We fly survey and light cargo missions to remote sites without a runway, and our electric multicopters can't reach them.
We need a hybrid petrol-electric VTOL fixed-wing drone that can be driven to a field base and put together there.

1. Payload: 12 kg, on a plate with four M6 holes at 200 × 176 mm, loaded from above.
2. It takes off and lands vertically and cruises on its wing at 100 km/h or more. It reaches a site 150 km away and returns on one tank.
3. Hover: 4 minutes in all per flight, with a fifth of the charge left. The lift supply is 52 V nominal and always below 60 V, for our technicians. Hover draws about 25 kW.
4. If one lift rotor or one lift battery fails, it must still land under control.
5. Empty mass with batteries: 76 kg. Take-off mass never above 125 kg.
6. On the pad it is at most 7 m wide and 4 m long. For the road, no piece is longer than 3.2 m.
7. It withstands 3.8 g in flight and a landing at 1.5 m/s sink.
8. It stands, rolls and steers on its own wheels.
9. One emergency control, reached clear of all propellers, makes lift and engine dead.
10. Fuel is kept apart from batteries and switchgear.
11. It works in rain showers, strong sun and air up to 40 °C.
12. We need 40 a year. This is a mid-priced aircraft: cost matters, so tooling has to suit that number. Processes and suppliers are open.

# The design

**What the aircraft has to carry**

The target is 76 kg empty, plus 12 kg each of payload and fuel. My parts add up to about 81 kg and the harness to 6 kg, so I size for 111 kg at take-off. That is 1,090 N in hover and 4.1 kN at 3.8 g. A landing at 1.5 m/s brings ½ × 111 × 1.5² = 125 J.

**Getting up, and then along**

1. *Separate lift and cruise drives.* Tilting rotors would save dead weight. But hover needs 1,090 N and cruise about 120 N (at an assumed lift-to-drag ratio of 9), so one propeller would suit neither, and a jammed tilt loses the aircraft.

2. *Eight lift rotors in four stacked pairs.* Four single rotors can't lose one. Eight side by side, four to a boom, need 4 × 813 = 3.25 m of boom for the discs alone, over the road limit. In pairs, 5,100 rpm gives 1.55 times the weight, or 211 N a rotor. With one lost, its corner and the opposite one give 211 N each, and the other two 333 N of their 422 N.

3. *Motor torque.* Hover takes 25 kW / 8 = 3.1 kW a motor. At 85 % efficiency and 4,100 rpm that is 6.2 N m against 7 rated; at 5,100 rpm it is 9.6 N m against 13 peak.

4. *Rotor places.* Booms 825 mm from the centre leave 208 mm between tips and pod. Stations 722 mm from the boom's middle put the rear discs about 30 mm behind the wing and the front ones about 150 mm ahead.

5. *A petrol pusher between the booms.* A propeller in the nose would blow dust over payload and air-speed probe. The booms already reach the rear rotors; another 0.7 m of tube, 0.5 kg each, carries the tail. The 406 mm pitch gives 47 m/s at 7,000 rpm, for a cruise of 33 m/s. Cruise needs about 120 × 33 / 0.7 = 5.7 kW, at 70 % propeller efficiency, of the engine's 10.8 kW.

6. *Two 14-cell packs of 22 Ah.* Full, they stand at 58.8 V. At 480 A they last 5.5 minutes. One alone can give 22 × 25 = 550 A.

**A six-metre wing that fits a van**

7. *Three pieces.* The centre wing is 1.8 m long, and each outer panel slides 350 mm into it. Two M5 screws hold a panel, a dowel sets its incidence, and its connector mates blind.

8. *Spars.* At the pod's side the net moment is about 1.7 kN m. Two 6061 boxes, 50 mm deep, give 8.6 cm³: about 200 MPa, against a yield of 240. A panel's root sees up to 1.15 kN m on a 10 × 45.8 mm plate, or 330 MPa. That would yield 6061, so the panel spar is 7075, which bears 460.

9. *Skins that mainly make the shape.* Carbon laminate would be lighter and could carry more load, but means hand lay-up of 19 kinds of shell. I form them in ASA over one plug each, on ribs and frames. In the wing, webs about every 50 mm stiffen them; most tie upper and lower skins together.

10. *Control surfaces.* One section serves ailerons, elevators and rudders. At 33 m/s an aileron needs about 2.6 N m (dynamic pressure × area × chord = 6.6 N m, coefficient 0.4) of its servo's 5 N m. At 47 m/s it needs 5.4, which the servo's peak of 10 covers briefly. Each surface is located at its middle hinge with 2.5 mm free at the ends; in the sun half an aileron grows 550 × 0.00009 × 40 = 2 mm.

**Booms, pod and fuel**

11. *A 45 × 2 mm tube in each boom.* Full elevator at 47 m/s loads the tail with about 620 N. Half of it, 1.4 m behind the rear hanger, bends the tube with 433 N m: 156 MPa. Controllers sit in the boom near their motors, and grilles let the rotors' wash cool them.

12. *A pod on two longerons,* hung from the wing by four M8 screws. The payload's 450 N on one 20 mm rail gives 450 × 260 / 4 = 29 N m, or 46 MPa.

13. *Fuel between two bulkheads.* The 16-litre tank opens only at its top. Three 25 mm keel holes air its bay. The feed hose runs in one length to a pump behind the firewall, so no joint lies among the electrics.

**Meeting the ground**

14. *One 7075 leaf bow,* 10 mm thick, carries both main wheels. It needs no damper or pivot. With the tyres it should take about 185 J.

15. *Steered nose wheel.* It trails 60 mm and carries about 160 N. Turning it at a standstill takes 160 × 0.8 × 0.06 = 7.7 N m, above the servo's rated 5 but below its peak 10, so the crew steers while rolling.

16. *Stop button on the port bow.* Three contacts open both packs' contactors and cut ignition, fuel pump, charger and starter. Each contactor is fed from its own pack, so one wiring fault can't drop both.

**Making 40 a year**

- Skins: vacuum-formed, trimmed and painted ASA.
- Ribs, frames, webs: laser-cut plywood; aluminium where bolts, hinges or a panel's tongue load them.
- Centre and tail spars, longerons, boom tubes: sawn stock sections, drilled where needed.
- Panel spars and gear bow: laser-cut 7075 plate; the spars' edges are milled, the bow's shoulders rolled.
- Fins, tips, boom formers, tabs: sintered nylon, which needs no tools.
- Hubs, axles, collars: turned. Hangers, clamps, nose leg: milled.
- Tank: rotomoulded polyethylene.
- Bought: motors, controllers, rotors, engine, servos, packs, autopilot, bearings, tyres, gas strut.

**Assembly and service**

1. Thread frames on the longerons; add tank, firewall, engine and steering; bond on the hull.
2. Fit nose gear, main bow and equipment trays.
3. Close the centre wing round its cables and bolt it to the pod.
4. Build each boom round its tube; plug in its loom and fix it with four M8 screws.
5. Bolt the tailplane to the fins, slide on the panels, close deck and dome, fit the propellers.

Screwed covers give access to lift motors and controllers.

**Check against the brief**

1. Payload: met. Balance asks for the payload far back: with a hatch 125 mm shorter, the rear two holes would lie about 105 mm behind its edge, an awkward reach. So hatch and dome run back past them, and the edge lies 20 mm behind the holes. All four, at 200 × 176 mm, hold captive M6 inserts, as plain holes would need loose nuts under the floor.
2. Cruise and reach: to be tested. At about 2.9 kg of fuel an hour (5.7 kW at an assumed 0.5 kg/kWh), 11.8 kg gives some 480 km.
3. Hover: 4.4 minutes on 80 % of the charge, by calculation at 52 V; below 47.3 V under load it falls short of 4, so the packs' sag has to be measured; voltage met, 58.8 V at most; 25 kW to be tested.
4. One failure: missed, by the connectors. One pack alone gives 480 A, and a lost rotor's partner draws 120 A. Either is 1.2 times a fuse of 400 or 100 A, so the fuses are rated 500 and 125 A. The contactors bear 500 A. The leads, at up to 14 A/mm², warm by about 1 °C a second: after a minute's landing in 40 °C air they are near 100 °C, and silicone bears 180 °C. Straight after three minutes' hover they would near 170 °C, so their bundles need a heat test. But the loom's contacts bear 130 A for ten seconds only, and the packs' sockets have no rating for 480 A. Contacts that last through the landing have to be found, and the loom's must fit its 66 × 22 mm slots. The landing itself is to be tested.
5. Empty mass: missed, about 87 kg, the price of formed skins and metal. Take-off mass: met, about 111 kg. Can you accept 87 kg empty, plus what the changes named here add, with take-off now 14 kg under your limit?
6. Size: met, 6.0 × 3.4 m of 7 × 4 m. Longest piece: met, a boom with its fin at 2.8 m of 3.2 m. Field assembly is to be tried.
7. Strength: to be tested. By calculation the spars carry 3.8 g at the pod's side and at the panel's root. But where a panel's tongue ends, the main spar relies on the ribs to share its load with the front spar: alone it would see more than 1.15 kN m / 2.7 cm³ = 430 MPa, as the moment still grows inboard of the panel's root, and yield. That sharing has to be worked out before release. And the skins stay smooth only to about 3 g; a load test must show that they recover from 3.8 g. Landing needs a drop test.
8. Wheels: met, without brakes. So that it can't roll into anyone, chocks for both main wheels belong to its kit. It lifts off from between them, and they go in again once the rotors stand. A set for the remote site has to wait there or count as payload.
9. Emergency stop: missed unless approached from ahead, as the button lies only about 150 mm in front of the rotor discs; the avionics stay live. Half a person's width takes about 250 mm, so from the side a shoulder would be 100 mm inside the discs. The button must move forward, close behind the air-speed probe. Its seat there has to be worked out together with the deck's foremost tabs, which are glued to the same narrow part of the hull, and the reach from the side be tried with the rotors still. Until then the crew comes from ahead only.
10. Fuel: missed. The bulkheads end at the pod's waist, so the bays share air above it. The front one must go up to the deck, the rear one to the wing, and a third wall from the wing's nose to the deck, or the lift plugs over the tank would sit in its air. All three must be sealed, also round cables, and so must the holes in the wing's underside. The feed hose crosses the switchgear's bay and needs a sealed jacket, drained overboard. The packs' main leads cross the fuel's bay unfused, so their fuses must move ahead of it.
11. Weather: to be tested. The pod's upper joints are sealed, but the boom grilles let rain in to potted controllers. Packs and power unit have no cooling inlet in the pod; how hot they get in sun and 40 °C air has to be worked out.
12. Cost: not costed; it needs suppliers' prices for 40 a year.

Scrapers knock stones off the main tyres, but can't catch one thrown straight back at the pusher. So the aircraft is rolled with its engine off: the crew starts it only between the chocks, and the autopilot stops it at touchdown.

The model below doesn't have the stronger connectors, the stop button's place further forward or the changes to fuel bay, hose and fuses yet. All three, the open sums and tests, and your answer on the empty mass, hold up its release.

design.py (build123d, millimetres) builds the pieces and their assembly, and ends with product, the parts list, where each made piece names the folder of its shop programs. Its other words: bodies: what moves as one, the first standing still; joins: how the copies of a body hold; joints: a tree, each at 0 in the pose drawn; stops: copies that meet at the end of a range; loops: pins that close a linkage; rolls: how it runs on the floor; cables: drawn only; order: each copy with the way it comes from, and how far; show: about six seconds of the product at work; along: threaded on before the wire is fixed; carries: the load of its use; yearly: how many are made in a year; spec: the ratings, loads, sizes and flows of such a product; drives: what moves each axis; tools: tool points with their payload; balances: it walks, flies, swims or balances. Part 1 of 5:

FILE: design.py
"""Twin-boom hybrid VTOL aircraft: eight lift rotors, a petrol pusher and a tricycle gear.

x runs forward from the main axle, y to port, z up from the floor.
"""
import math
from collections import defaultdict
from contextlib import contextmanager
from functools import cache
from itertools import pairwise

from build123d import *


# ---------------------------------------------------------------- general sizes
POD_WALL, DOME_WALL, SKIN, THIN_SKIN = 1.8, 1.5, 1.2, 1  # hull and deck; dome; wing and tailplane; booms and control surfaces
BOND = 0.2  # play of a glued seat
GLUE, EDGE_GLUE = 0.1, 0.15  # glue line on a face, and between the edges of two half shells
PRINT_PLAY = 0.3  # of a seat in a sintered piece
SEAM = 0.5  # gap where one skin passes another
DRAFT, OVERRUN = 4, 14
LEAD_IN = 0.5
PLY, RIB = 6, 4  # frames and trays; ribs
CLEAR = {3: 3.4, 4: 4.5, 5: 5.5, 6: 6.6, 8: 8.5}  # clearance holes
PORT, STARBOARD = 1, -1
PLUS, MINUS = 1, -1
SIDES = (STARBOARD, PORT)

# ---------------------------------------------------------------- pod
# x, half width, chine, keel, crown, fullness of the belly (2 is an ellipse)
POD = [(-355, 145, 490, 320, 596, 3), (-320, 166, 490, 288, 615, 3), (-260, 182, 490, 274, 632, 3),
       (-120, 198, 492, 266, 650, 3), (100, 208, 510, 262, 663, 3), (330, 210, 527, 263, 670, 3),
       (490, 210, 534, 270, 675, 2.9), (610, 210, 537, 287, 690, 2.8), (730, 210, 540, 299, 721, 2.7),
       (850, 210, 541, 306, 758, 2.6), (960, 210, 541, 309, 789, 2.5), (1080, 207, 539, 313, 807, 2.4),
       (1200, 197, 533, 322, 795, 2.3), (1300, 181, 525, 334, 769, 2.2), (1400, 155, 513, 348, 724, 2.1),
       (1500, 118, 494, 371, 655, 2), (1600, 66, 475, 405, 553, 2), (1660, 21, 464, 443, 485, 2)]
HULL = tuple((x, half, chine, keel, n) for x, half, chine, keel, crown, n in POD)
CHINE_GAP, WING_GAP = 1.5, 1.4  # between hull and deck, and round the wing; each squeezes a foam seal
DECK = tuple((x, half, chine + CHINE_GAP, crown, min(n, 2.3)) for x, half, chine, keel, crown, n in POD)
POD_TAIL, POD_NOSE, PITOT_Z = POD[0][0] - SEAM, POD[-1][0], POD[-1][2]
SILL_X, SILL_Z, SILL_RAKE, SILL_RADIUS, SILL_EDGE = 595, 605, 35, 20, 6  # the step in the deck on which the dome sits
HATCH, HATCH_RADIUS = [(640, 160), (1200, 160), (1450, 75)], 40  # opening in the sill, port corners
DOME_SCREWS_X, DOME_SCREW_RISE = (800, 1300), 14
DECK_SCREWS_X, DECK_SCREW_RISE = (-160, 430, 725, 1012, 1290, 1520), 10
TAB_WIDTH, TAB_DEPTH, TAB_FOOT = 16, 11, (18, 33)  # the foot lies between these distances from the screw
CHINE_SEAL, SEAL_LEG, SEAL_LEG_THICK, WING_SEAL, WING_SEAL_Y, WING_SEAL_WIDTH = 2.1, 4, 0.8, 2, 201, 25
CHINE_SEALS = {"rear": (POD[0][0], -129), "front": (327, 1648)}  # behind and ahead of the wing
DOME_SEAL, DOME_SEAL_SQUEEZE, COAMING = 7, 0.3, (8, 10, 1.5)  # a foam cord and the share that it is squeezed by; an angle
DRAINS_X, DRAIN_D, BAY_VENTS_X, BAY_VENT = (-60, 395), 8, (20, 180, 340), 25  # in the keel
LIMBER_HOLE = 30  # lets water pass the open frames to the drain
CAP_LENGTH, CAP_SPIGOT, PITOT_D, PITOT_BORE, PITOT_LENGTH, PITOT_TIP = 16, 26, 8, 3, 110, 1750
CAP_SEAT = 10  # length of the cap's spigot
FUEL_VENT_AT = (340, 307)  # low on the starboard side, far ahead of the exhausts

# Structure and equipment inside the pod
BOX, BOX_WALL, LONGERON, LONGERON_WALL = 20, 1.5, 40, 2  # the rails are square; the longerons are as wide, and deeper
LONGERON_Y, LONGERON_Z, RAIL_Y, RAIL_Z = 125, 465, 60, 355
LONGERON_HOLE = 22  # lightening, on the neutral axis and away from the wing's bolts
LONGERON_HOLES_X = [first + 40 * k for first, count in ((-280, 6), (430, 5), (690, 5), (950, 5), (1200, 4)) for k in range(count)]
FLOOR_Z, SHELF_Z, TRAY_HALF = RAIL_Z + BOX / 2, LONGERON_Z + LONGERON / 2, 105
FRAMES_X = {"tank": 376, "battery": 640, "payload": 900, "steering": 1160, "nose": 1380}
FRAME_SILLS = {"battery": FLOOR_Z, "payload": FLOOR_Z, "steering": 430, "nose": 430}
GEAR_FRAME_X, GEAR_FRAME, GEAR_FRAME_TOP, FEED_WAY = -26, 3, 490, (142, 350)
LOOM_Y, LOOM_Z, LOOM_HOLE = 160, 431, 34  # way for the power cables along each side of the hull
SIGNAL_Y, SIGNAL_Z, SIGNAL_HOLE = 181, 503, 22  # and for the signal leads
FIREWALL, FIREWALL_WAY, FIREWALL_WAYS = 3, 14, [(-85, 435), (85, 435), (60, 412), (-17, 352)]
END_BLOCK, END_BLOCK_TAP, END_BLOCK_BOLT = 30, 16, 23  # in the tubes' ends, for the firewall's screws
FUEL_VALVE_AT, FUEL_VALVE_D, GROUND_SOCKET_AT, GROUND_SOCKET_D, THROUGH_HULL = (340, 470), 10, (-230, 400), 16, 20  # on the port side
PUMP_Z, PUMP_SIZE = 400, (34, 50, 34)
TRAY_SCREWS_X = {"power": (-236, -119), "floor": (630, 1065), "shelf": (1290, 1360)}
TAPPING_PILOT, TRAY_INSERT, TIE_INSERT = 2.3, 5.6, 8
STOP_SWITCH_AT, STOP_SWITCH_D, STOP_THREAD, STOP_DEPTH, STOP_TRAVEL = (1440, 478), 16, 9.5, 28, 4  # on the port bow, only about 150 ahead of the rotor discs: it must move forward
STOP_COLLAR, STOP_HEAD, STOP_RISE, STOP_NUT, STOP_BLOCK, STOP_TAB = (20, 5), (30, 14), 27, (20, 4), (6.6, 17.8), (2.8, 0.5, 6)
TANK_X, TANK_SIZE, TANK_RADIUS, TANK_WALL = 178, (390, 227, 196), 14, 3  # 16 litres; it lifts out between the longerons
NECK_D, NECK_LENGTH, NECK_X, STOPPER_D, STOPPER_SQUEEZE = 36, 14, 158, 20, 0.6  # the neck stands on the tank, ahead of the wing
STOPPER_PORTS, STOPPER_REACH, STOPPER_DEPTH, PROBE = {"feed": (3.5, 6), "fill": (3.5, -6), "vent": (-7, 0)}, 14, 12, (5, 195)
TANK_Z, NECK_TOP = SHELF_Z - TANK_SIZE[2] / 2, TANK_SIZE[2] / 2 + NECK_LENGTH
PACK_X, PACK_SIZE, PACK_STOP = 501, (236, 104, 130), 20
BACKUP_X, BACKUP_SIZE, PACK_SOCKET, PACK_SOCKET_INSET = 1115, (70, 140, 45), (16, 50, 8), 12
STRAP, STRAP_WIDTH, PACK_STRAP_PITCH, TANK_STRAP_PITCH = 1.5, 25, 110, 240
PAYLOAD_X = 760
SHELF_X, SHELF_LENGTH, SHELF_HALF = 1273, 204, 137
EAR, EAR_THICK = 12, 3  # mounting ears of the bought boxes
BUS_X, BUS_PITCH, BUS_SIZE, BUS_BLOCK = -202.5, 55, (20, 174, 4), (79, 179, 9)
BUS_COVER, BUS_COVER_WALL, BUS_SLOT, BARRIER_X, BARRIER, BARRIER_POST = 24, 1.2, 11, -15, 2, 7
FEED_STUD, FEED_Y, BRANCH_STUD, BRANCH_X, BRANCH_Y, BRANCH_PITCH = (8, 20), 11, (5, 12), -4, 27, 14  # every lug has a stud of its own
FUSE_PITCH, FUSE_STRIP, FUSE_BODY = 30, (41, 12, 0.8), (15, 12, 7)  # MIDI fuse, ISO 8820-5 type SF 30
BOARD_X, BOARD_Y, BOARD_SIZE, BOARD_HOLES, STANDOFF = 1222, 0, (90, 180, 2.4), (80, 170), 10
# Plugs on the board: a row along its rear edge, from the middle out on each side, and those along its front edge
PORT_ROW, PORT_ROW_X, PORT_PITCH = ("wing", "lift 1", "lift 2", "rudder", "elevator", "lift 3", "lift 4"), -37, 8
BOARD_PORTS = {**{(name, side): (PORT_ROW_X, side * PORT_PITCH * k) for side in SIDES for k, name in enumerate(PORT_ROW, 1)},
               "engine": (PORT_ROW_X, 0), "autopilot": (38, 5), "supply": (37, -54), "backup": (37, -71), "steering": (37, 38),
               "fuel level": (37, 48), "power unit": (37, 57), ("pack", STARBOARD): (37, 66), ("pack", PORT): (37, 75)}
# Bought boxes: length, width, height; middle x, y; height of the tray under them
UNITS = {"Power unit": ((90, 88, 42), [(-290, -47)], FLOOR_Z), "Ignition unit": ((44, 60, 26), [(-285, 60)], FLOOR_Z),
         "Contactor": ((56, 56, 58), [(-80, -52), (-80, 52)], FLOOR_Z), "Fuse": ((30, 64, 30), [(-145, -52), (-145, 52)], FLOOR_Z),
         "Charge fuse": ((22, 40, 18), [(-324, 60)], FLOOR_Z), "Backup fuse": ((22, 40, 18), [(1040, 0)], FLOOR_Z),
         "Autopilot": ((46, 90, 30), [(1305, 0)], SHELF_Z),
         "Radio": ((36, 56, 20), [(1352, -50)], SHELF_Z), "Satellite receiver": ((36, 36, 16), [(1352, 50)], SHELF_Z)}
FAN_D, FAN_HUB, AIRWAY, AIRWAY_PITCH, AIRWAYS, AIRWAY_Z = 40, 18, (4, 14), 6, 14, 4  # the power unit's own fan, and the ways between its fins

ENGINE = Pos(POD_TAIL - FIREWALL, 0, 500) * Rot(0, -90, 0)  # its own z runs aft, its x up
MOUNT_SQUARE, MOUNT_D, MOUNT_HEIGHT, MOUNT_STUD = 90, 25, 20, 18
CYLINDER_AT, EXHAUST_AT, CRANK_NOSE, PUSHER_SEAT = 160, 180, 225, 255
PUSHER_D, PUSHER_PITCH, PUSHER_HUB, PUSHER_CIRCLE = 711, 406, (52, 26), 30  # pitch speed 47 m/s, for a cruise of 33
COWL_WALL, COWL_LENGTH, COWL_TOP, COWL_FLAT, COWL_RADIUS, COWL_SIDE = 1, 100, 570, 50, 55, 42
COWL_TAB, COWL_TAB_HEIGHT, COWL_TAB_HOLE, COWL_BEND, COWL_GAP = 30, 20, 13, 1.5, 4

# ---------------------------------------------------------------- wing
# Its own x runs forward from the straight trailing edge, its z up from the chord plane
WING = Pos(-122, 0, 492) * Rot(0, -4.5, 0)
ROOT_CHORD, TIP_CHORD, THICKNESS, CAMBER = 445, 270, 0.14, 0.04  # NACA 4414 inside the skin
CENTRE_HALF, PANEL_GAP, PANEL_SPAN, DIHEDRAL = 899, 1.5, 1925, 1.2
# Winglet sections: outboard, up, cant, trailing edge, chord, thickness, toe
WINGLET = [(0, 0, 0, 0, 270, 0.14, 0), (24, 2, 12, 2, 264, 0.135, 0), (50, 10, 28, 6, 252, 0.125, 0), (74, 27, 46, 12, 236, 0.115, 1),
           (94, 54, 61, 14, 216, 0.105, 3), (116, 100, 64, 8, 194, 0.1, 6), (142, 156, 64, -2, 170, 0.1, 10), (170, 218, 64, -14, 144, 0.1, 14)]
WINGLET_SPIGOT, WINGLET_WALL = 16, 1.7
LAMP_AT, LAMP_STEM = (140, 1880), 8

MAIN_SPAR, MAIN_SPAR_SIZE = (240, 17.5), (15, 50, 2)
FRONT_SPAR, FRONT_SPAR_SIZE = (325, 15), (50, 50, 2)
SPAR_HOLE = 25  # lightening, outboard of the greatest moment and clear of the tongues
FRONT_SPAR_HOLES_Y = [side * (first + 44 * k) for side in SIDES for first, count in ((266, 2), (394, 4), (614, 4)) for k in range(count)]
MAIN_SPAR_HOLES_Y = [y for y in FRONT_SPAR_HOLES_Y if abs(y) < 500]
PANEL_TUBE, PANEL_TUBE_SIZE, REAR_SPAR_SIZE = (122, 11), (12, 1), (14, 1)
DOWEL_SPIGOT, DOWEL_NECK, DOWEL_LAND, DOWEL_NOSE, DOWEL_PLAY = 30, 16, 4, 8, 0.15  # the dowel that sets a panel's incidence
REAR_SPAR = PANEL_TUBE[0], PANEL_TUBE[1] - (DOWEL_NECK + DOWEL_LAND / 2) * math.sin(math.radians(DIHEDRAL))
BLADE, TONGUE, TONGUE_DEPTH, TONGUE_TAPE = 10, 350, 45.8, (330, 38, 0.4)  # with its two tapes the tongue has 0.2 of play each way
BLADE_ROWS = [(0, MAIN_SPAR[1], TONGUE_DEPTH), (500, 16.3, 43), (PANEL_SPAN, 5, 18)]  # outboard, middle, depth
BLADE_WINDOWS, BLADE_WINDOW, BLADE_CHORDS = range(330, PANEL_SPAN - 80, 82), 68, (10, 5)  # the chords beside the windows, at root and tip
TONGUE_SCREWS_Y, TONGUE_TAP, TONGUE_WINDOWS, TONGUE_WINDOW = {1: 780, -1: 590}, 13, (160, 200, 240, 280), 24  # from above and below, as lift bears
CABLE_SLOT, CABLE_SLOT_SIZE, SPAR_WINDOW = (192, 16), (66, 22), ((274, 14), 30, 34)
SOCKET_BODY, SOCKET_FLANGE, PLUG_NOSE, PLUG_BACK, FINGER_HOLE = 20, 2, 9, 9, 50  # the loom's connectors, from the face of their rib
PANEL_WAY, PANEL_WAY_D, PLUG_AT, PLUG_D, PLUG_FLANGE = (142, 12), 10, (146, 13), 14, (18, 10)
PLUG_REACH, SOCKET_FLOOR = 13.1, -4  # a blind-mate plug bottoms on its socket's sprung contacts
CENTRE_RIB_Y, TONGUE_RIB_Y = 350, 570
PANEL_RIBS_Y = (2, 270, 535, 1075, 1625)
# Webs, halved into the ribs, tie the two skins together about every 50, so that they stay smooth to 3 g and in the sun
SKIN_WEB, WEB_LAP, WEB_RIM, WEB_WINDOW = 1.5, 8, 7, 70
CENTRE_WEBS_X = (85, 136, 190, 228, 262, 295, 355)
PANEL_WEBS = ((111, 795.5), (170, 1240), (220, 1240), (270, PANEL_RIBS_Y[4]), (320, PANEL_RIBS_Y[3]), (370, PANEL_RIBS_Y[2]))  # x, outer end
FITTING, WING_BOLTS_X, WING_BOLT_SEAT, RIVET_NUT_D, RIVET_NUT_FLANGE = 15, (19, 250), 525, 11, 1.5
FOOT_Z, FOOT_LENGTH = SHELF_Z + RIVET_NUT_FLANGE, 22

# ---------------------------------------------------------------- control surfaces
# One section serves all six. Own x forward, z along the hinge, the horn toward -y
SURFACE_CHORD, SURFACE_NOSE, SURFACE_GAP = 95, 14, 1.5
END_GAP = 2.5  # a surface is located at its middle hinge, and grows toward its ends in the sun
AILERON, AILERON_Y, AILERON_Z, AILERON_DROOP = 1100, 1350, 10, 20
AILERON_TILT, AILERON_NEUTRAL = 1.5, 4.5  # the line to the servo, and the surface against that line
ELEVATOR, RUDDER = 780, 250
BAY, WEB = SURFACE_CHORD + SURFACE_NOSE + SURFACE_GAP, 2
HINGE_ROD, HINGE_BUSH, HINGE_LUG = 4, (4, 5.5, 4, 9.5, 0.75), 8  # bush: bore, outside, length, flange and its thickness
# A hinge rod is held by a set screw in the horn, and worked out at the notch: through the tail's tip, or the wing panel's root
ROD_WAY, ROD_SCREW, AILERON_ROD_TAIL = 6, (3, 10), 265
HORN, HORN_THICK, HORN_TIP, NOTCH, LINK, BALL_WIDTH = 34, 6, 6, 9, 80, 7
ARM_Z = NOTCH + BALL_WIDTH
ARM_SLOT = (44, 8)
# Servos: length, width, depth under the ears, hole pitch along and across, screw
SERVOS = {"Large": (60, 30, 38, 69, 18, 4), "Small": (40, 20, 27, 48, 10, 3)}
SERVO_HATCH_BACK, SERVO_HATCH_ROOM, HATCH_LUG, HATCH_SCREW_INSET = 15, 38, (10, 36, 8), 6

# ---------------------------------------------------------------- booms and lift drives
# Their own x runs along the tube, from midway between the lift stations
BOOM_Y, STATION = 825, 722
BOOM_PLANE = Pos(162, 0, 453) * Rot(0, -1.2, 0)
# x, radius, height of the upper shell (flattened under the wing), its fullness
BOOM_ROWS = [(-1345, 27, 27, 2), (-1200, 27, 27, 2), (-1070, 29, 29, 2), (-935, 40, 40, 2), (-810, 61, 61, 2),
             (-722, 69, 69, 2), (-640, 64, 64, 2), (-572, 55, 55, 2), (-395, 55, 55, 2), (-290, 55, 42, 3.5),
             (-190, 55, 43, 4), (0, 55, 44, 4), (100, 55, 46, 4), (190, 55, 54, 2.8), (290, 55, 55, 2), (470, 55, 55, 2),
             (600, 65, 65, 2), (722, 70, 70, 2), (815, 64, 64, 2)]
BOOM_TOP = tuple((x, r, EDGE_GLUE / 2, high, n) for x, r, high, n in BOOM_ROWS)
BOOM_BELLY = tuple((x, r, -EDGE_GLUE / 2, -r, 2) for x, r, high, n in BOOM_ROWS)
BOOM_TAIL, BOOM_NOSE, BOOM_RADIUS = BOOM_ROWS[0][0], BOOM_ROWS[-1][0], BOOM_ROWS[8][1]
# Screwed covers lie over the motors and controllers
TAIL_SHELL, REAR_COVER, BOOM_MIDDLE, FRONT_COVER = (BOOM_TAIL, -938), (-937, -409), (-408, 309), (310, BOOM_NOSE)
COVER_SCREW_INSET, COVER_SCREW_ANGLES = 6, (45, 135)
COVER_EXCESS = 0.3  # a cover is formed to the top of its wall's tolerance; its screws seat so much higher
NOSE_CONE = [(0, 64, 0), (35, 59, -2), (70, 51, -5), (105, 39, -8), (132, 26, -12), (148, 14, -15), (155, 4, -16)]  # x, radius, droop
SCOOPS_X, SCOOP_SIZE, SCOOP_HOLE = (-27, 127, 281), (46, 28, 10), 12
HANGERS_X, HANGER_BOLT_Z, BOLT_ACCESS = (-205, 70), 30, 20
TUBE_D, TUBE_WALL, TUBE_ENDS, TUBE_WAY = 45, 2, (-1480, BOOM_NOSE), (-95, 10)
FORK, FORK_SPACERS, FORK_SPACER, FORK_TENON = 60, [(78, 7), (372, 12)], 22, 12  # between the two boom ribs
HANGER_WIDTH, HANGER_THICK, HANGER_TOP, HANGER_TAP, HANGER_LEAD = FORK - 0.3, 16, 38, 20, (1.5, 3)
KEY_PIN, CONE_PIN_X = (4, 16), -1365  # spring pins place and clock hangers, clamps and tail cone on the tube
GRILLE_HOLE, GRILLE_PITCH = 16, 20  # two rows of five, on crown and keel
CLAMP_PITCH, CLAMP_SIZE, CLAMP_GAP = (138, 56), (68, 72, 12), 3
CARRIERS_X, CARRIER_LENGTH, CARRIER_PAD = (-483, 384), 168, 26
FORMER, FORMER_SPOKE, FORMER_WALL, BOOM_SPIGOT, BOOM_NOSE_WALL = 22, 8, 2, 12, 1.7
ESC_SIZE, ESC_SCREWS, BOOM_LOOM_Y = (100, 40, 22), [(-56, -16), (56, 16)], 37
BOOM_WINDOW, BOOM_WINDOW_X = (76, 72), -93
MOTOR_D, MOTOR_HEIGHT, WELL_D = 116, 66, 122
MOTOR_CIRCLE, ROTOR_CIRCLE, PILOT, LEAD_SLOT_Y = 50, 23, 10, 41
MOTOR_Z = CLAMP_SIZE[1] / 2 + RIB
ROTOR_D, ROTOR_PITCH, ROTOR_HUB, ROTOR_WASHER = 813, 280, (44, 16), 3
# Blade angles at rest, by front or rear and upper or lower: starboard, port
PARKED = {(1, 1): (80, 80), (1, -1): (90, 90), (-1, 1): (110, 110), (-1, -1): (-5, 15)}

# ---------------------------------------------------------------- tail, in the booms' coordinates
# Sections: z, trailing edge, chord, thickness
FIN_ROOT, FIN_TIP = (30, -1695, 343, 0.125), (370, -1805, 268, 0.135)
VENTRAL_ROOT, VENTRAL_TIP = (0, -1691, 342, 0.08), (-180, -1724, 250, 0.05)
FIN_SWEEP = math.degrees(math.atan2(FIN_ROOT[1] - FIN_TIP[1], FIN_TIP[0] - FIN_ROOT[0]))
TAIL_CONE = [(BOOM_TAIL - BOND, 27), (-1500, 27), (-1620, 21), (-1722, 9)]
RUDDER_HINGE = Pos(FIN_ROOT[1], 0, FIN_ROOT[0]) * Rot(0, -FIN_SWEEP, 0) * Pos(SURFACE_CHORD, 0, 142) * Rot(180, 0, 0)
FIN_SPAR_X, FIN_SPAR_SIZE, FIN_SPAR_ENDS, FIN_WAY_X, RUDDER_WAY_X = 40, (16, 1.5), (-125, 225), 135, 103  # from the rudder's hinge
FIN_JOINT_X = -1729  # the upper rear corner is bonded on, so that the fin fits the sintering chamber
FIN_WALL, FIN_COVER, FIN_HATCH, FIN_HATCH_AT = 1.5, 4, (68, 80), (90, -3)
FIN_POST, FIN_POST_PITCH, FIN_POST_TOP, FIN_SCREW_SEAT, SERVO_LUG = 9, (54, 66), 14, 17, (9, 8)  # the cover's four screws, and its lugs
CONE_RISER_X, RISER_D, TAIL_RISER_X = TUBE_ENDS[0] - 22, 16, 170  # where the leads rise into the fin and into the tailplane
# The tailplane lies across the tips of the fins
TAIL_CHORD, TAIL_HALF, TAIL_TIP = 270, 800, 60
TAILPLANE = Pos(-1806, 0, 376)
ELEVATOR_Y = ELEVATOR / 2 + END_GAP + RIB + 1
TAIL_SPAR, TAIL_SPAR_SIZE, TAIL_TUBE, TAIL_WAY, TAIL_SOCKET = (228, 0), (25, 1.5), (122, 0), (142, 0), 35  # 195 MPa under 615 N, full elevator
TAIL_TIP_WALL, TAIL_TIP_BLOCKS, TAIL_PLUG_Z = 2, ((76, 131), (191, 244)), -15
TAIL_SOCKET_Z = TAIL_PLUG_Z - PLUG_REACH - SOCKET_FLOOR
TAIL_BOLTS_X, TAIL_BOSS, TAIL_SEAT, TAIL_WASHER = (85, 200), 12, 8, (10, 2.35, 1)

# ---------------------------------------------------------------- landing gear
# Wheels: tyre diameter and width, rim diameter and width, bearing bore, outside and width
MAIN_WHEEL, NOSE_WHEEL = (150, 36, 92, 26, 12, 28, 8), (120, 30, 72, 22, 8, 22, 7)
TRACK, SPOKES, SPOKE, RIM_WALL, RIM_LIP, BEARING_PRESS = 520, 5, 5, 3, 2, 0.01
AXLE_Z = MAIN_WHEEL[0] / 2
BOW_WIDTH, BOW_THICK, BOW_TOP, BOW_FLAT, BOW_RADIUS, BOW_END = 40, 10, 257, 80, 145, 55
BOW_OUTSIDE = BOW_FLAT + BOW_RADIUS + BOW_THICK
BOW_CROWN, BOW_FLARE, BOW_BOLTS, BOW_EAR, BOW_HOLE = 72, 32, (80, 2 * RAIL_Y), 12, 9  # wider under the belly, tapered over 32 degrees
BEARER, BEARER_FOOT, BEARER_TOE, BEARER_SEAT, BEARER_TAIL = 12, 50, 18, 286, -170
BEARER_SLOT = BEARER + 0.7  # in the gear frame; it takes the thickest plate as rolled
BEARER_SCREWS_Z, BEARER_RAIL_SCREW, RAIL_ACCESS = (300, 332), -158, 12  # the last screw's head passes the rail's upper wall
SHOULDER_SCREW, BOW_SPRING, BOW_WASHER = (8, 16, 6, 11), (16, 3.8, 5), (16, 3.8, 1.6)
AXLE_SEAT, AXLE_THREAD, GEAR_TAP = 14, 15, 15
AXLE_WASHER, PIN_WASHER, TILLER_WASHER = (21, 6.3, 4), (12, 2.8, 1.6), (15, 4.85, 1.2)  # outside, ring width, thickness
MAIN_SPACER = TRACK / 2 - MAIN_WHEEL[3] / 2 - BOW_OUTSIDE
SCRAPER, SCRAPER_REACH, SCRAPER_LIP, SCRAPER_WIDTH, SCRAPER_BOSS, SCRAPER_LEAN, SCRAPER_BEND = 4, 86, 38, 36, 15, 24, 6
STEER_X, COLLAR_D, COLLAR_Z = 1310, 52, (240, 312)
KNEE, NOSE_AXLE, SHOCK_TOP, SHOCK_FOOT = (1333, 83), (1250, NOSE_WHEEL[0] / 2), (1270, 207), (1228, 128)
LEG_TOP, LEG_SCREWS, LEG_HOLES = 46, 36, [(1311, 190, 16), (1317, 158, 14), (1324, 128, 12)]
NOSE_SPACER, FORK_INSIDE, NOSE_PIN = 8, 38, 8
SHOCK_LENGTH, SHOCK_STROKE = math.dist(SHOCK_TOP, SHOCK_FOOT), 25
SPINDLE_D, SPINDLE_END, DRIVING_FLAT, SPINDLE_FOOT, CROSS_PIN_Z = 16, 12, 4.5, 272, 288
CROSS_PIN, STRUT_PIN, LEG_TAP, SPINDLE_TAP = 5, 6, 15, 12
STEER_BUSH, KNEE_BUSH = (16, 18, 12, 24, 1), (8, 10, 8, 15, 1)
PIN_PINCH, PIVOT_PLAY = 0.3, 0.3  # the axle's nut clamps the wheel's bearings; at knee and strut it stops on the pin's shoulder and leaves end play
PIVOT_WIDTH = FORK_INSIDE - 2 * NOSE_SPACER - PIN_PINCH - PIVOT_PLAY
LEG = PIVOT_WIDTH - 2 * KNEE_BUSH[4]
NOSE_PLATE_Z, NOSE_PLATE, NOSE_PLATE_WIDTH, NOSE_PLATE_TAB = 395, 6, 110, 80
HOUSING_D, HOUSING_FLANGE, HOUSING_PILOT, HOUSING_CIRCLE = 36, 64, 28, 50
HOUSING_Z = (COLLAR_Z[1] + STEER_BUSH[4], NOSE_PLATE_Z + NOSE_PLATE + 1.8)
STEERING = Pos(STEER_X, 0, NOSE_PLATE_Z + NOSE_PLATE - RIB / 2) * Rot(0, 0, 180)
TILLER_Z = STEERING.position.Z + NOTCH - RIB

UP = (Align.CENTER, Align.CENTER, Align.MIN)
DOWN = (Align.CENTER, Align.CENTER, Align.MAX)
CUT = Mode.SUBTRACT
FLIP = Rot(180, 0, 0)
ACROSS_SPAN, ACROSS_POD = Plane.XZ.location, Plane.YZ.location  # stand a flat piece up as a rib, or as a frame


# ---------------------------------------------------------------- lofted bodies
def blend(rows, x):
    """The sizes at x, on smooth curves through the rows that never overshoot them."""
    def rate(k, i):
        k = min(max(k, 0), len(rows) - 2)
        return (rows[k + 1][i] - rows[k][i]) / (rows[k + 1][0] - rows[k][0])

    def slope(k, i):
        before, after = rate(k - 1, i), rate(k, i)
        return 2 * before * after / (before + after) if before * after > 0 else 0

    k = min(max(sum(row[0] <= x for row in rows) - 1, 0), len(rows) - 2)
    a, b = rows[k], rows[k + 1]
    step = b[0] - a[0]
    t = (x - a[0]) / step
    return [a[i] + (b[i] - a[i]) * t * t * (3 - 2 * t) + step * t * (1 - t) * ((1 - t) * slope(k, i) - t * slope(k + 1, i))
            for i in range(1, len(a))]


def skin_point(rows, x, angle):
    """A point on a half body; angle runs from 0 at the port rim to 180 at the starboard rim."""
    half, rim, crown, n = blend(rows, x)
    across, up = math.cos(math.radians(angle)), math.sin(math.radians(angle))
    reach = (abs(across) ** n + max(up, 0) ** n) ** (-1 / n)
    lean = math.tan(math.radians(DRAFT)) * abs(crown - rim)
    return Vector(x, (half - lean * reach * up * (1 - max(up, 0))) * reach * across, rim + (crown - rim) * reach * up)


def skin_normal(rows, x, angle):
    along = skin_point(rows, x + 0.1, angle) - skin_point(rows, x - 0.1, angle)
    around = skin_point(rows, x, angle + 0.1) - skin_point(rows, x, angle - 0.1)
    return around.cross(along).normalized() * math.copysign(1, rows[0][3] - rows[0][2])


def under_skin(rows, x, angle, depth):
    """The point of the section at x that lies so deep under the skin."""
    normal = skin_normal(rows, x, angle)
    return skin_point(rows, x, angle) - Vector(0, normal.Y, normal.Z) * depth / (1 - normal.X ** 2)


def stations(rows, run_out, span=None):
    """Places of the loft's sections: four from row to row, or evenly over a span of the body; and two past each end if it runs out."""
    if span:
        count, past = round((span[1] - span[0]) / OVERRUN), 2 * run_out
        return [span[0] + (span[1] - span[0]) * k / count for k in range(-past, count + past + 1)]
    first, last = rows[0][0], rows[-1][0]
    places = [a[0] + (b[0] - a[0]) * k / 4 for a, b in pairwise(rows) for k in range(4)] + [last]
    return [first - OVERRUN, first - OVERRUN / 2, *places, last + OVERRUN / 2, last + OVERRUN] if run_out else places


def arch(rows, x, wall):
    """A section from rim to rim; inside a wall it runs on past both."""
    past = 10 if wall else 0
    return [under_skin(rows, x, angle, wall) for angle in range(-past, 181 + past, 10)]


@cache
def half_body(rows, wall=0, span=None):
    """The solid between rim and crown. With a wall: the room inside, which runs past the rim and both ends."""
    with BuildPart() as body:
        for x in stations(rows, wall > 0, span):
            points = [Vector(p.Y, p.Z) for p in arch(rows, x, wall)]
            with BuildSketch(Plane.YZ.offset(x)):
                with BuildLine():
                    add(through(points))
                    Line(points[-1], points[0])
                make_face()
        loft()
    return body.part


def foil_point(chord, t, thickness=THICKNESS, camber=CAMBER):
    """A point of a NACA four-digit section: t is 1 at the upper trailing edge, 0 at the nose, -1 at the lower."""
    s = t * t
    half = 5 * thickness * (0.2969 * abs(t) - 0.126 * s - 0.3516 * s ** 2 + 0.2843 * s ** 3 - 0.1036 * s ** 4)
    mean = camber * (1 - ((s - 0.4) / (0.4 if s < 0.4 else 0.6)) ** 2)
    return Vector(1 - s, mean + math.copysign(half, t)) * chord


def foil_curve(chord, grow=0, thickness=THICKNESS, camber=CAMBER):
    """The section from trailing edge to trailing edge, grown outward by a skin's thickness."""
    points = []
    for k in range(14, -15, -1):
        way = (foil_point(chord, k / 14 - 0.001, thickness, camber) - foil_point(chord, k / 14 + 0.001, thickness, camber)).normalized()
        out = Vector(0, 1 / way.X) if abs(k) == 14 else Vector(-way.Y, way.X)
        points.append(foil_point(chord, k / 14, thickness, camber) + out * grow)
    return points


def foil(chord, grow=SKIN, thickness=THICKNESS, camber=CAMBER, short=0):
    """An aerofoil as a face; short leaves so many points off at the trailing edge."""
    points = foil_curve(chord, grow, thickness, camber)
    points = points[short:len(points) - short]
    return Face(Wire([Edge.make_spline(points, parameters=list(range(len(points)))), Edge.make_line(points[-1], points[0])]))


def span_plane(y):
    """A sketch plane across the span: sketch x forward, sketch y up."""
    return Plane.XZ.offset(-y)


def half_foil(chord, face, grow, camber=CAMBER):
    """The upper (face 1) or lower (-1) curve, from the trailing edge to the glue line at the nose."""
    points = foil_curve(chord, grow, camber=camber)[::face][:15]
    return [Vector(p.X, face * max(face * p.Y, EDGE_GLUE / 2)) for p in points]


def through(points):
    return Edge.make_spline(points, parameters=list(range(len(points))))


def panel_chord(y):
    return ROOT_CHORD + (TIP_CHORD - ROOT_CHORD) * abs(y) / PANEL_SPAN


def centre_chord(y):
    return ROOT_CHORD


def tail_chord(y):
    return TAIL_CHORD


def foil_height(chord, x, face, camber):
    """Of the upper (face 1) or lower (-1) skin's inside, so far ahead of the trailing edge."""
    return foil_point(chord, face * math.sqrt(1 - x / chord), camber=camber).Y


def on_wing(x, y, chord_at=panel_chord, camber=CAMBER, face=-1):
    """A place on the outside of a lower skin, or (face 1) of an upper one; z points out of it."""
    here, ahead, beside = (Vector(a, b, foil_height(chord_at(b), a, face, camber)) for a, b in ((x, y), (x + 0.1, y), (x, y + 0.1 * face)))
    out = (ahead - here).cross(beside - here).normalized()
    return Plane(here + out * SKIN, ahead - here, out).location


def on_skin(rows, x, z, side=PORT):
    """A place on a half body at that height: z points out of the skin, x lies level along it."""
    low, high = 0, 90
    for _ in range(24):
        angle = (low + high) / 2
        low, high = (angle, high) if abs(skin_point(rows, x, angle).Z - blend(rows, x)[1]) < abs(z - blend(rows, x)[1]) else (low, angle)
    angle = angle if side == PORT else 180 - angle
    normal = skin_normal(rows, x, angle)
    return Plane(skin_point(rows, x, angle), Vector(0, 0, 1).cross(normal), normal).location


# ---------------------------------------------------------------- small helpers
def point(frame, x=0, y=0, z=0):
    return (frame * Pos(x, y, z)).position


def way(frame, x=0, y=0, z=0):
    return (point(frame, x, y, z) - frame.position).normalized()


def in_wing(place):
    """A place of the aircraft as (x, z) of the wing's sections."""
    local = (WING.inverse() * place).position
    return local.X, local.Z


def corners(length, width):
    return [(a * length / 2, b * width / 2) for a in (-1, 1) for b in (-1, 1)]


def bolt_circle(diameter, count=4, start=45):
    angles = [math.radians(start + 360 * k / count) for k in range(count)]
    return [(diameter / 2 * math.cos(a), diameter / 2 * math.sin(a)) for a in angles]


def holes(places, diameter):
    """Round holes in the open sketch."""
    with Locations(*places):
        Circle(diameter / 2, mode=CUT)


def windows(places, length, width, radius=0):
    """Rectangular openings in the open sketch."""
    with Locations(*places):
        if radius:
            RectangleRounded(length, width, radius, mode=CUT)
        else:
            Rectangle(length, width, mode=CUT)


def bores(plane, places, diameter, depth):
    """Flat-bottomed holes in the open part, from the plane against its normal."""
    with Locations(*[plane.location * Pos(*p) for p in places]):
        Cylinder(diameter / 2, depth, align=DOWN, mode=CUT)


def lever(*bosses):
    """The outline round circles (x, y, radius), given anticlockwise and joined by their tangents."""
    touches = []
    for (ax, ay, ar), (bx, by, br) in zip(bosses, bosses[1:] + bosses[:1]):
        angle = math.atan2(by - ay, bx - ax) - math.acos((ar - br) / math.hypot(bx - ax, by - ay))
        out = Vector(math.cos(angle), math.sin(angle))
        touches.append((Vector(ax, ay) + out * ar, Vector(bx, by) + out * br))
    edges = []
    for (start, end), (following, _) in zip(touches, touches[1:] + touches[:1]):
        edges += [Edge.make_line(start, end), Edge.make_tangent_arc(end, end - start, following)]
    return Face(Wire(edges))


def turned(*profile):
    """A body of revolution about z, from its (radius, z) outline."""
    with BuildPart() as body:
        with BuildSketch(Plane.XZ):
            Polygon(*profile, align=None)
        revolve(axis=Axis.Z)
    return body.part


def round_tube(diameter, wall, length):
    with BuildPart() as tube:
        with BuildSketch():
            Circle(diameter / 2)
            Circle(diameter / 2 - wall, mode=CUT)
        extrude(amount=length)
    return tube.part


def box_tube(width, height, wall, length):
    with BuildPart() as tube:
        with BuildSketch():
            Rectangle(width, height)
            Rectangle(width - 2 * wall, height - 2 * wall, mode=CUT)
        extrude(amount=length)
    return tube.part


def outlines(openings):
    """A sketch of openings (x, y, length, width, corner radius); a round one has no straight sides."""
    with BuildSketch() as sketch:
        for x, y, length, width, radius in openings:
            with Locations((x, y)):
                if length == width == 2 * radius:
                    Circle(radius)
                else:
                    RectangleRounded(length, width, radius)
    return sketch.sketch


def cut_openings(openings):
    """Routs openings along z through the open skin."""
    if openings:
        extrude(outlines(openings), amount=400, both=True, mode=CUT)


def round_opening(x, y, diameter):
    return x, y, diameter, diameter, diameter / 2


# ---------------------------------------------------------------- pod: shells
HULL_OPENINGS = [*[(0, side * RAIL_Y, 2 * BEARER_FOOT + 4, BEARER + 4, 3.5) for side in SIDES],
                 *[round_opening(x, 0, BAY_VENT) for x in BAY_VENTS_X],  # air the tank's bay
                 *[round_opening(x, 0, DRAIN_D) for x in DRAINS_X], round_opening(STEER_X, 0, HOUSING_D + 2)]
STOP_SWITCH, FUEL_VALVE, GROUND_SOCKET = (on_skin(HULL, *at) for at in (STOP_SWITCH_AT, FUEL_VALVE_AT, GROUND_SOCKET_AT))
FUEL_VENT = on_skin(HULL, *FUEL_VENT_AT, STARBOARD)
HULL_HOLES = [(STOP_SWITCH, STOP_SWITCH_D), (FUEL_VALVE, FUEL_VALVE_D), (FUEL_VENT, FUEL_VALVE_D), (GROUND_SOCKET, GROUND_SOCKET_D)]


def dome_space(depth=0):
    """All that lies above the sill and ahead of its raked back."""
    rake = math.radians(SILL_RAKE)
    x, z = SILL_X - depth * math.tan(math.pi / 4 - rake / 2), SILL_Z - depth
    with BuildPart() as space:
        with BuildSketch(Plane.XZ) as side:
            Polygon((x, z), (2000, z), (2000, z + 300), (x - 300 * math.tan(rake), z + 300), align=None)
            fillet(side.vertices().sort_by_distance((x, z))[0], SILL_RADIUS + depth)
        extrude(amount=300, both=True)
    return space.part


def wing_space():
    with BuildPart() as space:
        with BuildSketch(Plane(WING * ACROSS_SPAN)):
            add(foil(ROOT_CHORD, SKIN + WING_GAP))
            Circle(5)  # relief round the trailing edge
        extrude(amount=300, both=True)
    return space.part


def make_hull():
    with BuildPart() as hull:
        add(half_body(HULL))
        add(half_body(HULL, POD_WALL), mode=CUT)
        add(wing_space(), mode=CUT)
        cut_openings(HULL_OPENINGS)
        for seat, diameter in HULL_HOLES:
            with Locations(seat):
                Cylinder((diameter + BOND) / 2, 4 * POD_WALL, mode=CUT)
    return hull.part


def deck_screw(x, side):
    """Its own x runs along the chine."""
    here, beside = (on_skin(DECK, at, blend(DECK, at)[1] + DECK_SCREW_RISE, side) for at in (x, x - side * 0.1))
    return Plane(here.position, beside.position - here.position, way(here, z=1)).location


DECK_SCREWS = [deck_screw(x, side) for x in DECK_SCREWS_X for side in SIDES]
DOME_SCREWS = [on_skin(DECK, x, SILL_Z + DOME_SCREW_RISE, side) for x in DOME_SCREWS_X for side in SIDES]
AERIAL = Plane(skin_point(DECK, 136, 90), z_dir=skin_normal(DECK, 136, 90)).location


def with_sill(body, depth):
    """Steps a deck body down for the dome and rounds the step's edge, so deep under the outside."""
    with BuildPart() as stepped:
        add(body)
        add(dome_space(depth), mode=CUT)
        skin = stepped.faces().filter_by(GeomType.BSPLINE).sort_by(Axis.Z)[-1]
        fillet(skin.edges().filter_by(lambda e: (e @ 0.5).Z > SILL_Z - depth - 1), SILL_EDGE - depth)
    return stepped.part


def make_deck():
    with BuildPart() as deck:
        add(with_sill(half_body(DECK), 0))
        add(with_sill(half_body(DECK, POD_WALL), POD_WALL), mode=CUT)
        add(wing_space(), mode=CUT)
        extrude(hatch_outline(), amount=2 * POD_WALL, both=True, mode=CUT)
        with Locations(*DECK_SCREWS):
            Cylinder(CLEAR[4] / 2, 4 * POD_WALL, mode=CUT)
        with Locations(AERIAL):
            Cylinder(CLEAR[6] / 2, 4 * POD_WALL, mode=CUT)
    return deck.part


def hatch_outline():
    with BuildSketch(Plane.XY.offset(SILL_Z)) as hatch:
        Polygon(*[(x, -y) for x, y in HATCH], *HATCH[::-1], align=None)
        fillet(hatch.vertices(), HATCH_RADIUS)
    return hatch.sketch


def make_dome():
    with BuildPart() as dome:
        add(half_body(DECK))
        add(dome_space(-SEAM), mode=Mode.INTERSECT)
        add(half_body(DECK, DOME_WALL), mode=CUT)
        with Locations(*DOME_SCREWS):
            Cylinder(CLEAR[4] / 2, 4 * DOME_WALL, mode=CUT)
    return dome.part


def make_deck_tab(number):
    """Bonded inside the hull's rim; it bridges the seal, locates the deck and takes its screw. The origin is on the screw"""
    inward = Pos(0, 0, -POD_WALL - GLUE)
    seat = DECK_SCREWS[2 * number - 1] * inward
    rim, foot = ((seat.inverse() * on_skin(HULL, p.X, p.Z) * inward).position for p in (point(seat, y=-drop) for drop in TAB_FOOT))
    with BuildPart() as tab:
        with BuildSketch(Plane.YZ):
            Polygon((7, -0.4), (3, 0), (-3, 0), (-6, -2), (rim.Y + 1, rim.Z - 1.5), (rim.Y, rim.Z), (foot.Y, foot.Z), (foot.Y, -TAB_DEPTH), (7, -TAB_DEPTH), align=None)
        extrude(amount=TAB_WIDTH / 2, both=True)
        bores(Plane.XY, [(0, 0)], 5, TAB_DEPTH)
    return tab.part


def dome_lug(screw):
    """Stands on the sill, its face leaning with the dome's wall. The origin is on the screw"""
    sill = (screw * Pos(0, 0, -DOME_WALL - GLUE)).inverse() * Pos(screw.position.X, screw.position.Y, SILL_Z + GLUE)
    with BuildPart() as lug:
        with BuildSketch(Plane.YZ):
            Polygon((8, -0.4), (3, 0), (-3, 0), (-7, -0.4), (-7, -7), (-25, -9), (-25, -25), (8, -TAB_DEPTH), align=None)
        extrude(amount=TAB_WIDTH / 2, both=True)
        split(bisect_by=Plane(sill))
        bores(Plane.XY, [(0, 0)], 5, 8)
    return lug.part


def make_rear_dome_lug():
    return dome_lug(DOME_SCREWS[0])


def make_front_dome_lug():
    return dome_lug(DOME_SCREWS[-1])


def make_nose_cap():
    bore, rim = PITOT_D / 2 + 0.05, POD[-1][1]
    return turned((bore, -CAP_SEAT), (CAP_SPIGOT / 2 - LEAD_IN, -CAP_SEAT), (CAP_SPIGOT / 2, LEAD_IN - CAP_SEAT), (CAP_SPIGOT / 2, 0),
                  (rim, 0), (rim, 1), (bore + 2, CAP_LENGTH), (bore, CAP_LENGTH))


def make_nose_saddle():
    """Bonded in the hull's tip; the cap's spigot is bonded in it"""
    with BuildPart() as saddle:
        for x in (POD_NOSE - CAP_SEAT, POD_NOSE - SEAM):
            with BuildSketch(Plane.YZ.offset(x)):
                add(hull_section(x, 0))
        loft()
        bores(Plane.YZ.offset(POD_NOSE), [(0, PITOT_Z)], CAP_SPIGOT + BOND, CAP_SEAT)
    return saddle.part


def make_pitot_tube():
    return round_tube(PITOT_D, (PITOT_D - PITOT_BORE) / 2, PITOT_LENGTH)


# The cowl's three tabs: own x runs along the hood's edge, y outward from its inside, z forward to the firewall
COWL_TABS = [Pos(ENGINE.position.X, 0, 0) * ACROSS_POD * Pos(side * (COWL_FLAT + COWL_RADIUS), COWL_TOP - abs(side) * (COWL_RADIUS + COWL_SIDE / 2))
             * Rot(0, 0, -90 * side) for side in (STARBOARD, 0, PORT)]


def make_cowl():
    """A sheet hood over the mounts and the generator, open below and behind for cooling"""
    with BuildPart() as tab:
        with BuildSketch(Plane.YZ) as side:
            Polygon((0, -COWL_GAP), (COWL_WALL, -COWL_GAP), (COWL_WALL, -COWL_WALL), (COWL_TAB_HEIGHT, -COWL_WALL), (COWL_TAB_HEIGHT, 0), (0, 0), align=None)
            fillet(side.vertices().sort_by_distance((COWL_WALL, -COWL_WALL))[0], COWL_BEND)
            fillet(side.vertices().sort_by_distance((0, 0))[0], COWL_BEND + COWL_WALL)
        extrude(amount=COWL_TAB / 2, both=True)
        bores(Plane.XY, [(0, COWL_TAB_HOLE)], CLEAR[5], COWL_WALL)  # wide, to take up the scatter of the bends
    with BuildPart() as cowl:
        with BuildSketch(Plane.YZ.offset(ENGINE.position.X - COWL_GAP)):
            for wall, mode in ((COWL_WALL, Mode.ADD), (0, CUT)):
                RectangleRounded(2 * (COWL_FLAT + COWL_RADIUS + wall), 2 * (COWL_TOP + wall), COWL_RADIUS + wall, mode=mode)
            windows([(0, -COWL_RADIUS - COWL_SIDE)], 400, 2 * COWL_TOP)
        extrude(amount=COWL_GAP - COWL_LENGTH)
        fillet(cowl.edges().group_by(Axis.Z)[0].group_by(Axis.X)[0], COWL_TAB / 2)
        with Locations(*COWL_TABS):
            add(tab.part)
    return cowl.part


# ---------------------------------------------------------------- pod: structure
LONGERONS = [(side * LONGERON_Y, LONGERON_Z) for side in SIDES]
RAILS = [(side * RAIL_Y, RAIL_Z) for side in SIDES]
LOOMS = [(side * LOOM_Y, LOOM_Z) for side in SIDES]
PUMP = ENGINE * Pos(PUMP_Z - ENGINE.position.Z, 0)
ENGINE_STUDS = [(y, ENGINE.position.Z + z) for y, z in corners(MOUNT_SQUARE, MOUNT_SQUARE)]


def hull_section(x, thick):
    """The outline of a frame that stands from x to x + thick, a glue line inside the hull."""
    middle = Vector(0, blend(HULL, x)[1])
    points = []
    for angle in range(0, 181, 10):
        faces = [under_skin(HULL, at, angle, POD_WALL + GLUE) for at in (x, x + thick)]
        points.append(min((Vector(p.Y, p.Z) for p in faces), key=lambda p: (p - middle).length))
    return Face(Wire([through(points[::-1]), Edge.make_line(points[0], points[-1])]))


def frame(name):
    """A plywood frame, its top just under the chine's seal. The tank's is thinner and has no window: it walls the fuel off from the packs."""
    x = FRAMES_X[name]
    holds_gear, thick = x >= FRAMES_X["steering"], PLY if name in FRAME_SILLS else RIB
    with BuildPart() as bulkhead:
        with BuildSketch():
            add(hull_section(x, thick))
            windows([(0, blend(HULL, x)[1] - SEAL_LEG - 2 + 50)], 500, 100)
            if name in FRAME_SILLS:
                windows([(0, FRAME_SILLS[name] + 150)], 2 * TRAY_HALF + 2, 300)
                holes([(0, blend(HULL, x)[2])], LIMBER_HOLE)
            windows(LONGERONS, BOX + BOND, LONGERON + BOND)
            if name != "nose":
                windows(RAILS, BOX + BOND, BOX + BOND)
            if holds_gear:
                windows([(0, NOSE_PLATE_Z + NOSE_PLATE / 2)], NOSE_PLATE_TAB + BOND, NOSE_PLATE + BOND)
            else:
                holes(LOOMS, LOOM_HOLE)
                holes([(side * SIGNAL_Y, SIGNAL_Z) for side in SIDES], SIGNAL_HOLE)
        extrude(amount=thick)
    return bulkhead.part


def make_tank_frame():
    return frame("tank")


def make_battery_frame():
    return frame("battery")


def make_payload_frame():
    return frame("payload")


def make_steering_frame():
    return frame("steering")


def make_nose_frame():
    return frame("nose")


BEARER_SCREWS = [(y, z) for y, _ in RAILS for z in BEARER_SCREWS_Z]


def make_gear_frame():
    """Stands on the gear's bearers and leads their load up into the longerons. It walls the fuel off from the power tray."""
    with BuildPart() as bulkhead:
        with BuildSketch():
            add(hull_section(GEAR_FRAME_X, GEAR_FRAME))
            windows([(0, GEAR_FRAME_TOP + 50)], 500, 100)
            windows(LONGERONS, BOX + BOND, LONGERON + BOND)
            windows(RAILS, BOX + BOND, BOX + BOND)
            windows([(y, BEARER_SEAT - 25) for y, _ in RAILS], BEARER_SLOT, 50)
            holes(LOOMS, LOOM_HOLE)
            holes([FEED_WAY], FIREWALL_WAY)
            holes(BEARER_SCREWS, CLEAR[6])
        extrude(amount=GEAR_FRAME)
    return bulkhead.part


def ear_holes(width, middle=(0, 0)):
    return [(middle[0], middle[1] + side * (width + EAR) / 2) for side in SIDES]


COWL_SCREWS = [tab * Pos(0, COWL_TAB_HOLE) * FLIP for tab in COWL_TABS]
PUMP_SCREWS = [PUMP * Pos(*ear) for ear in ear_holes(PUMP_SIZE[1])]


def make_firewall():
    belly, crown = ([Vector(p.Y, p.Z) for p in (skin_point(rows, POD_TAIL, a) for a in range(0, 181, 10))] for rows in (HULL, DECK))
    with BuildPart() as wall:
        with BuildSketch():
            add(Face(Wire([through([belly[0], *crown[1:-1], belly[-1]]), through(belly[::-1])])))
            holes(LONGERONS + RAILS + ENGINE_STUDS, CLEAR[6])
            holes(FIREWALL_WAYS, FIREWALL_WAY)
            holes([(screw.position.Y, screw.position.Z) for screw in COWL_SCREWS + PUMP_SCREWS], CLEAR[4])
        extrude(amount=FIREWALL)
    return wall.part


def rail(start, end, tray_name, depth=BOX, wall=BOX_WALL):
    with BuildPart() as tube:
        add(box_tube(BOX, depth, wall, end - start))
        bores(Plane.ZX.offset(depth / 2), [(x - start, 0) for x in TRAY_SCREWS_X[tray_name]], TAPPING_PILOT, 2 * wall)
        if start == POD_TAIL:
            bores(Plane.YZ.offset(BOX / 2), [(0, END_BLOCK_BOLT)], CLEAR[4], BOX)
    return tube.part


def end_block_blank(depth, wall):
    with BuildPart() as blank:
        with BuildSketch():
            RectangleRounded(BOX - 2 * wall - BOND, depth - 2 * wall - BOND, 2)
        extrude(amount=END_BLOCK)
    return blank.part


def end_block(depth, wall):
    """Bonded and cross-bolted in the end of a tube; it takes one of the firewall's screws."""
    with BuildPart() as block:
        add(end_block_blank(depth, wall))
        bores(Plane(FLIP), [(0, 0)], 6, END_BLOCK_TAP)
        bores(Plane.YZ.offset(BOX / 2), [(0, END_BLOCK_BOLT)], CLEAR[4], BOX)
    return block.part


def make_longeron_block():
    return end_block(LONGERON, LONGERON_WALL)


def make_rail_block():
    return end_block(BOX, BOX_WALL)


def make_longeron():
    """The pod hangs from the wing's bolts by these two."""
    with BuildPart() as longeron:
        add(rail(POD_TAIL, FRAMES_X["nose"] + PLY, "shelf", LONGERON, LONGERON_WALL))
        bores(Plane.ZX.offset(LONGERON / 2), [(x - POD_TAIL, 0) for x in WING_BOLTS_X], RIVET_NUT_D, 2 * LONGERON_WALL)  # for M8 rivet nuts
        bores(Plane.YZ.offset(BOX / 2), [(0, x - POD_TAIL) for x in LONGERON_HOLES_X], LONGERON_HOLE, BOX)
    return longeron.part


def make_front_rail():
    return rail(FRAMES_X["tank"], FRAMES_X["steering"] + PLY, "floor")

def make_rear_rail():
    with BuildPart() as tube:
        add(rail(POD_TAIL, GEAR_FRAME_X + GEAR_FRAME, "power"))
        for diameter, depth in ((CLEAR[6], BOX), (RAIL_ACCESS, BOX / 2)):
            bores(Plane.ZX.offset(BOX / 2), [(BEARER_RAIL_SCREW - POD_TAIL, 0)], diameter, depth)
    return tube.part


def tray_screws(name):
    return [(x, y) for x in TRAY_SCREWS_X[name] for y, _ in (LONGERONS if name == "shelf" else RAILS)]


def tray(name, start, end, half, level, extra):
    """A plywood tray; the boxes on it are screwed into inserts, so that each comes off from above."""
    with BuildPart() as board:
        with BuildSketch():
            with Locations(((start + end) / 2, 0)):
                RectangleRounded(end - start, 2 * half, 6)
            for size, middles, z in UNITS.values():
                for middle in middles:
                    if z == level and start < middle[0] < end:
                        holes(ear_holes(size[1], middle), TRAY_INSERT)
            for places, diameter in [(tray_screws(name), CLEAR[3]), *extra]:
                holes(places, diameter)
        extrude(amount=PLY)
    return board.part


BOARD_POSTS = [(BOARD_X + x, BOARD_Y + y) for x, y in corners(*BOARD_HOLES)]


def make_power_tray():
    lightening = [*UNITS["Power unit"][1], *UNITS["Contactor"][1], *[(BUS_X, y) for y in (-60, 0, 60)]]
    return tray("power", POD_TAIL + 17, GEAR_FRAME_X - 24, TRAY_HALF, FLOOR_Z, [(ear_holes(BUS_BLOCK[1], (BUS_X, 0)), TRAY_INSERT), (lightening, 48)])


TIE_DOWNS = [(PAYLOAD_X + x, y) for x, y in corners(200, 176)]


def make_floor():
    lightening = [(x, 0) for x in range(430, 1050, 110)]
    margins = [(x + 55, side * 86) for x, _ in lightening for side in SIDES]
    return tray("floor", FRAMES_X["tank"] + PLY + 1, FRAMES_X["steering"] - 1, TRAY_HALF, FLOOR_Z,
                [(TIE_DOWNS, TIE_INSERT), (lightening, 85), (margins, 24)])


def make_pack_stop():
    """A cleat ahead of the lift packs, under the floor's two rear screws."""
    with BuildPart() as cleat:
        with BuildSketch():
            RectangleRounded(PACK_STOP, 2 * TRAY_HALF - 20, 3)
            holes([(0, y) for y, _ in RAILS], CLEAR[3])
        extrude(amount=PLY)
    return cleat.part


def make_avionics_shelf():
    return tray("shelf", SHELF_X - SHELF_LENGTH / 2, SHELF_X + SHELF_LENGTH / 2, SHELF_HALF, SHELF_Z,
                [(BOARD_POSTS, CLEAR[3]), ([(BOARD_X, y) for y in (-72, 0, 72)], 62)])


def tank_body(wall=0):
    with BuildPart() as body:
        Box(*[size - 2 * wall for size in TANK_SIZE])
        fillet(body.edges(), TANK_RADIUS - wall)
        with BuildSketch():
            with Locations((NECK_X, 0)):
                Circle(NECK_D / 2 - wall)
        extrude(amount=NECK_TOP - wall)
        rings = body.edges().filter_by(GeomType.CIRCLE).filter_by(lambda e: abs(e.radius - NECK_D / 2 + wall) < 0.1).sort_by(Axis.Z)
        fillet(rings[-1], 6 - wall)
        fillet(body.edges().sort_by_distance(rings[0] @ 0.5)[0], 4 + wall)
    return body.part


def make_tank():
    with BuildPart() as tank:
        add(tank_body())
        add(tank_body(TANK_WALL), mode=CUT)
        bores(Plane.XY.offset(NECK_TOP), [(NECK_X, 0)], STOPPER_D, 2 * TANK_WALL)
    return tank.part


FEED_STUDS = [(0, side * FEED_Y) for side in SIDES]
BRANCH_STUDS = [(BRANCH_X, side * (BRANCH_Y + k * BRANCH_PITCH)) for side in SIDES for k in range(4)]
FUSED_X = BUS_PITCH / 2 + BRANCH_X - FUSE_PITCH  # the row of studs behind the fuses
FUSED_STUDS = [(FUSED_X, y) for _, y in BRANCH_STUDS]
BUS_FIXINGS = [(0, side * (BUS_SIZE[1] / 2 - 6)) for side in SIDES]
BUS_COVER_SCREWS = [(FUSED_X, y) for _, y in BUS_FIXINGS]


def make_bus_bar():
    with BuildPart() as bar:
        with BuildSketch():
            RectangleRounded(*BUS_SIZE[:2], 2)
            holes(FEED_STUDS, CLEAR[FEED_STUD[0]])
            holes(BRANCH_STUDS, CLEAR[BRANCH_STUD[0]])
            holes(BUS_FIXINGS, CLEAR[4])
        extrude(amount=BUS_SIZE[2])
    return bar.part


def eared_box(length, width, height):
    with BuildPart() as box:
        with BuildSketch():
            RectangleRounded(length, width, 3)
        extrude(amount=height)
        with BuildSketch():
            RectangleRounded(16, width + 2 * EAR, 4)
            holes(ear_holes(width), CLEAR[4])
        extrude(amount=EAR_THICK)
    return box.part


def head_pockets(plane, places, d, spare):
    """Pockets in the open part that keep hexagon heads from turning."""
    flats, height = HEX_HEAD[d]
    with BuildSketch(plane) as pockets:
        with Locations(*places):
            RegularPolygon((flats + PRINT_PLAY) / 2, 6, major_radius=False)
    extrude(pockets.sketch, amount=-height - spare, mode=CUT)


def make_bus_block():
    """Carries both bars. Each stud's head lies right under the metal that it clamps, so no nylon is in a joint."""
    top = Plane.XY.offset(BUS_BLOCK[2])
    with BuildPart() as block:
        add(eared_box(*BUS_BLOCK))
        with Locations(top.location):
            with Locations((BARRIER_X, 0)):
                Box(BARRIER, BUS_SIZE[1], BUS_COVER - 4, align=UP)
            with Locations((FUSED_X, 0)):
                Box(FUSE_BODY[1] + 1, BUS_SIZE[1], BUS_SIZE[2], align=UP)
            with Locations(*BUS_COVER_SCREWS):
                Cylinder(BARRIER_POST / 2, BUS_COVER - BUS_COVER_WALL, align=UP)
        bores(top.offset(BUS_COVER), BUS_COVER_SCREWS, TAPPING_PILOT, 12)
        bores(Plane.XY.offset(3), [(x - BUS_X, y) for x, y in tray_screws("power")[:2]], 7, 3)  # over the heads of the tray's screws
        head_pockets(top.offset(BUS_SIZE[2]), FUSED_STUDS, BRANCH_STUD[0], GLUE)
        for pole in (MINUS, PLUS):
            under_bar = Plane((pole * BUS_PITCH / 2, 0, BUS_BLOCK[2]))
            bores(under_bar, BUS_FIXINGS, 5, BUS_BLOCK[2])
            head_pockets(under_bar, FEED_STUDS, FEED_STUD[0], PRINT_PLAY)
            head_pockets(under_bar, BRANCH_STUDS, BRANCH_STUD[0], PRINT_PLAY)
    return block.part
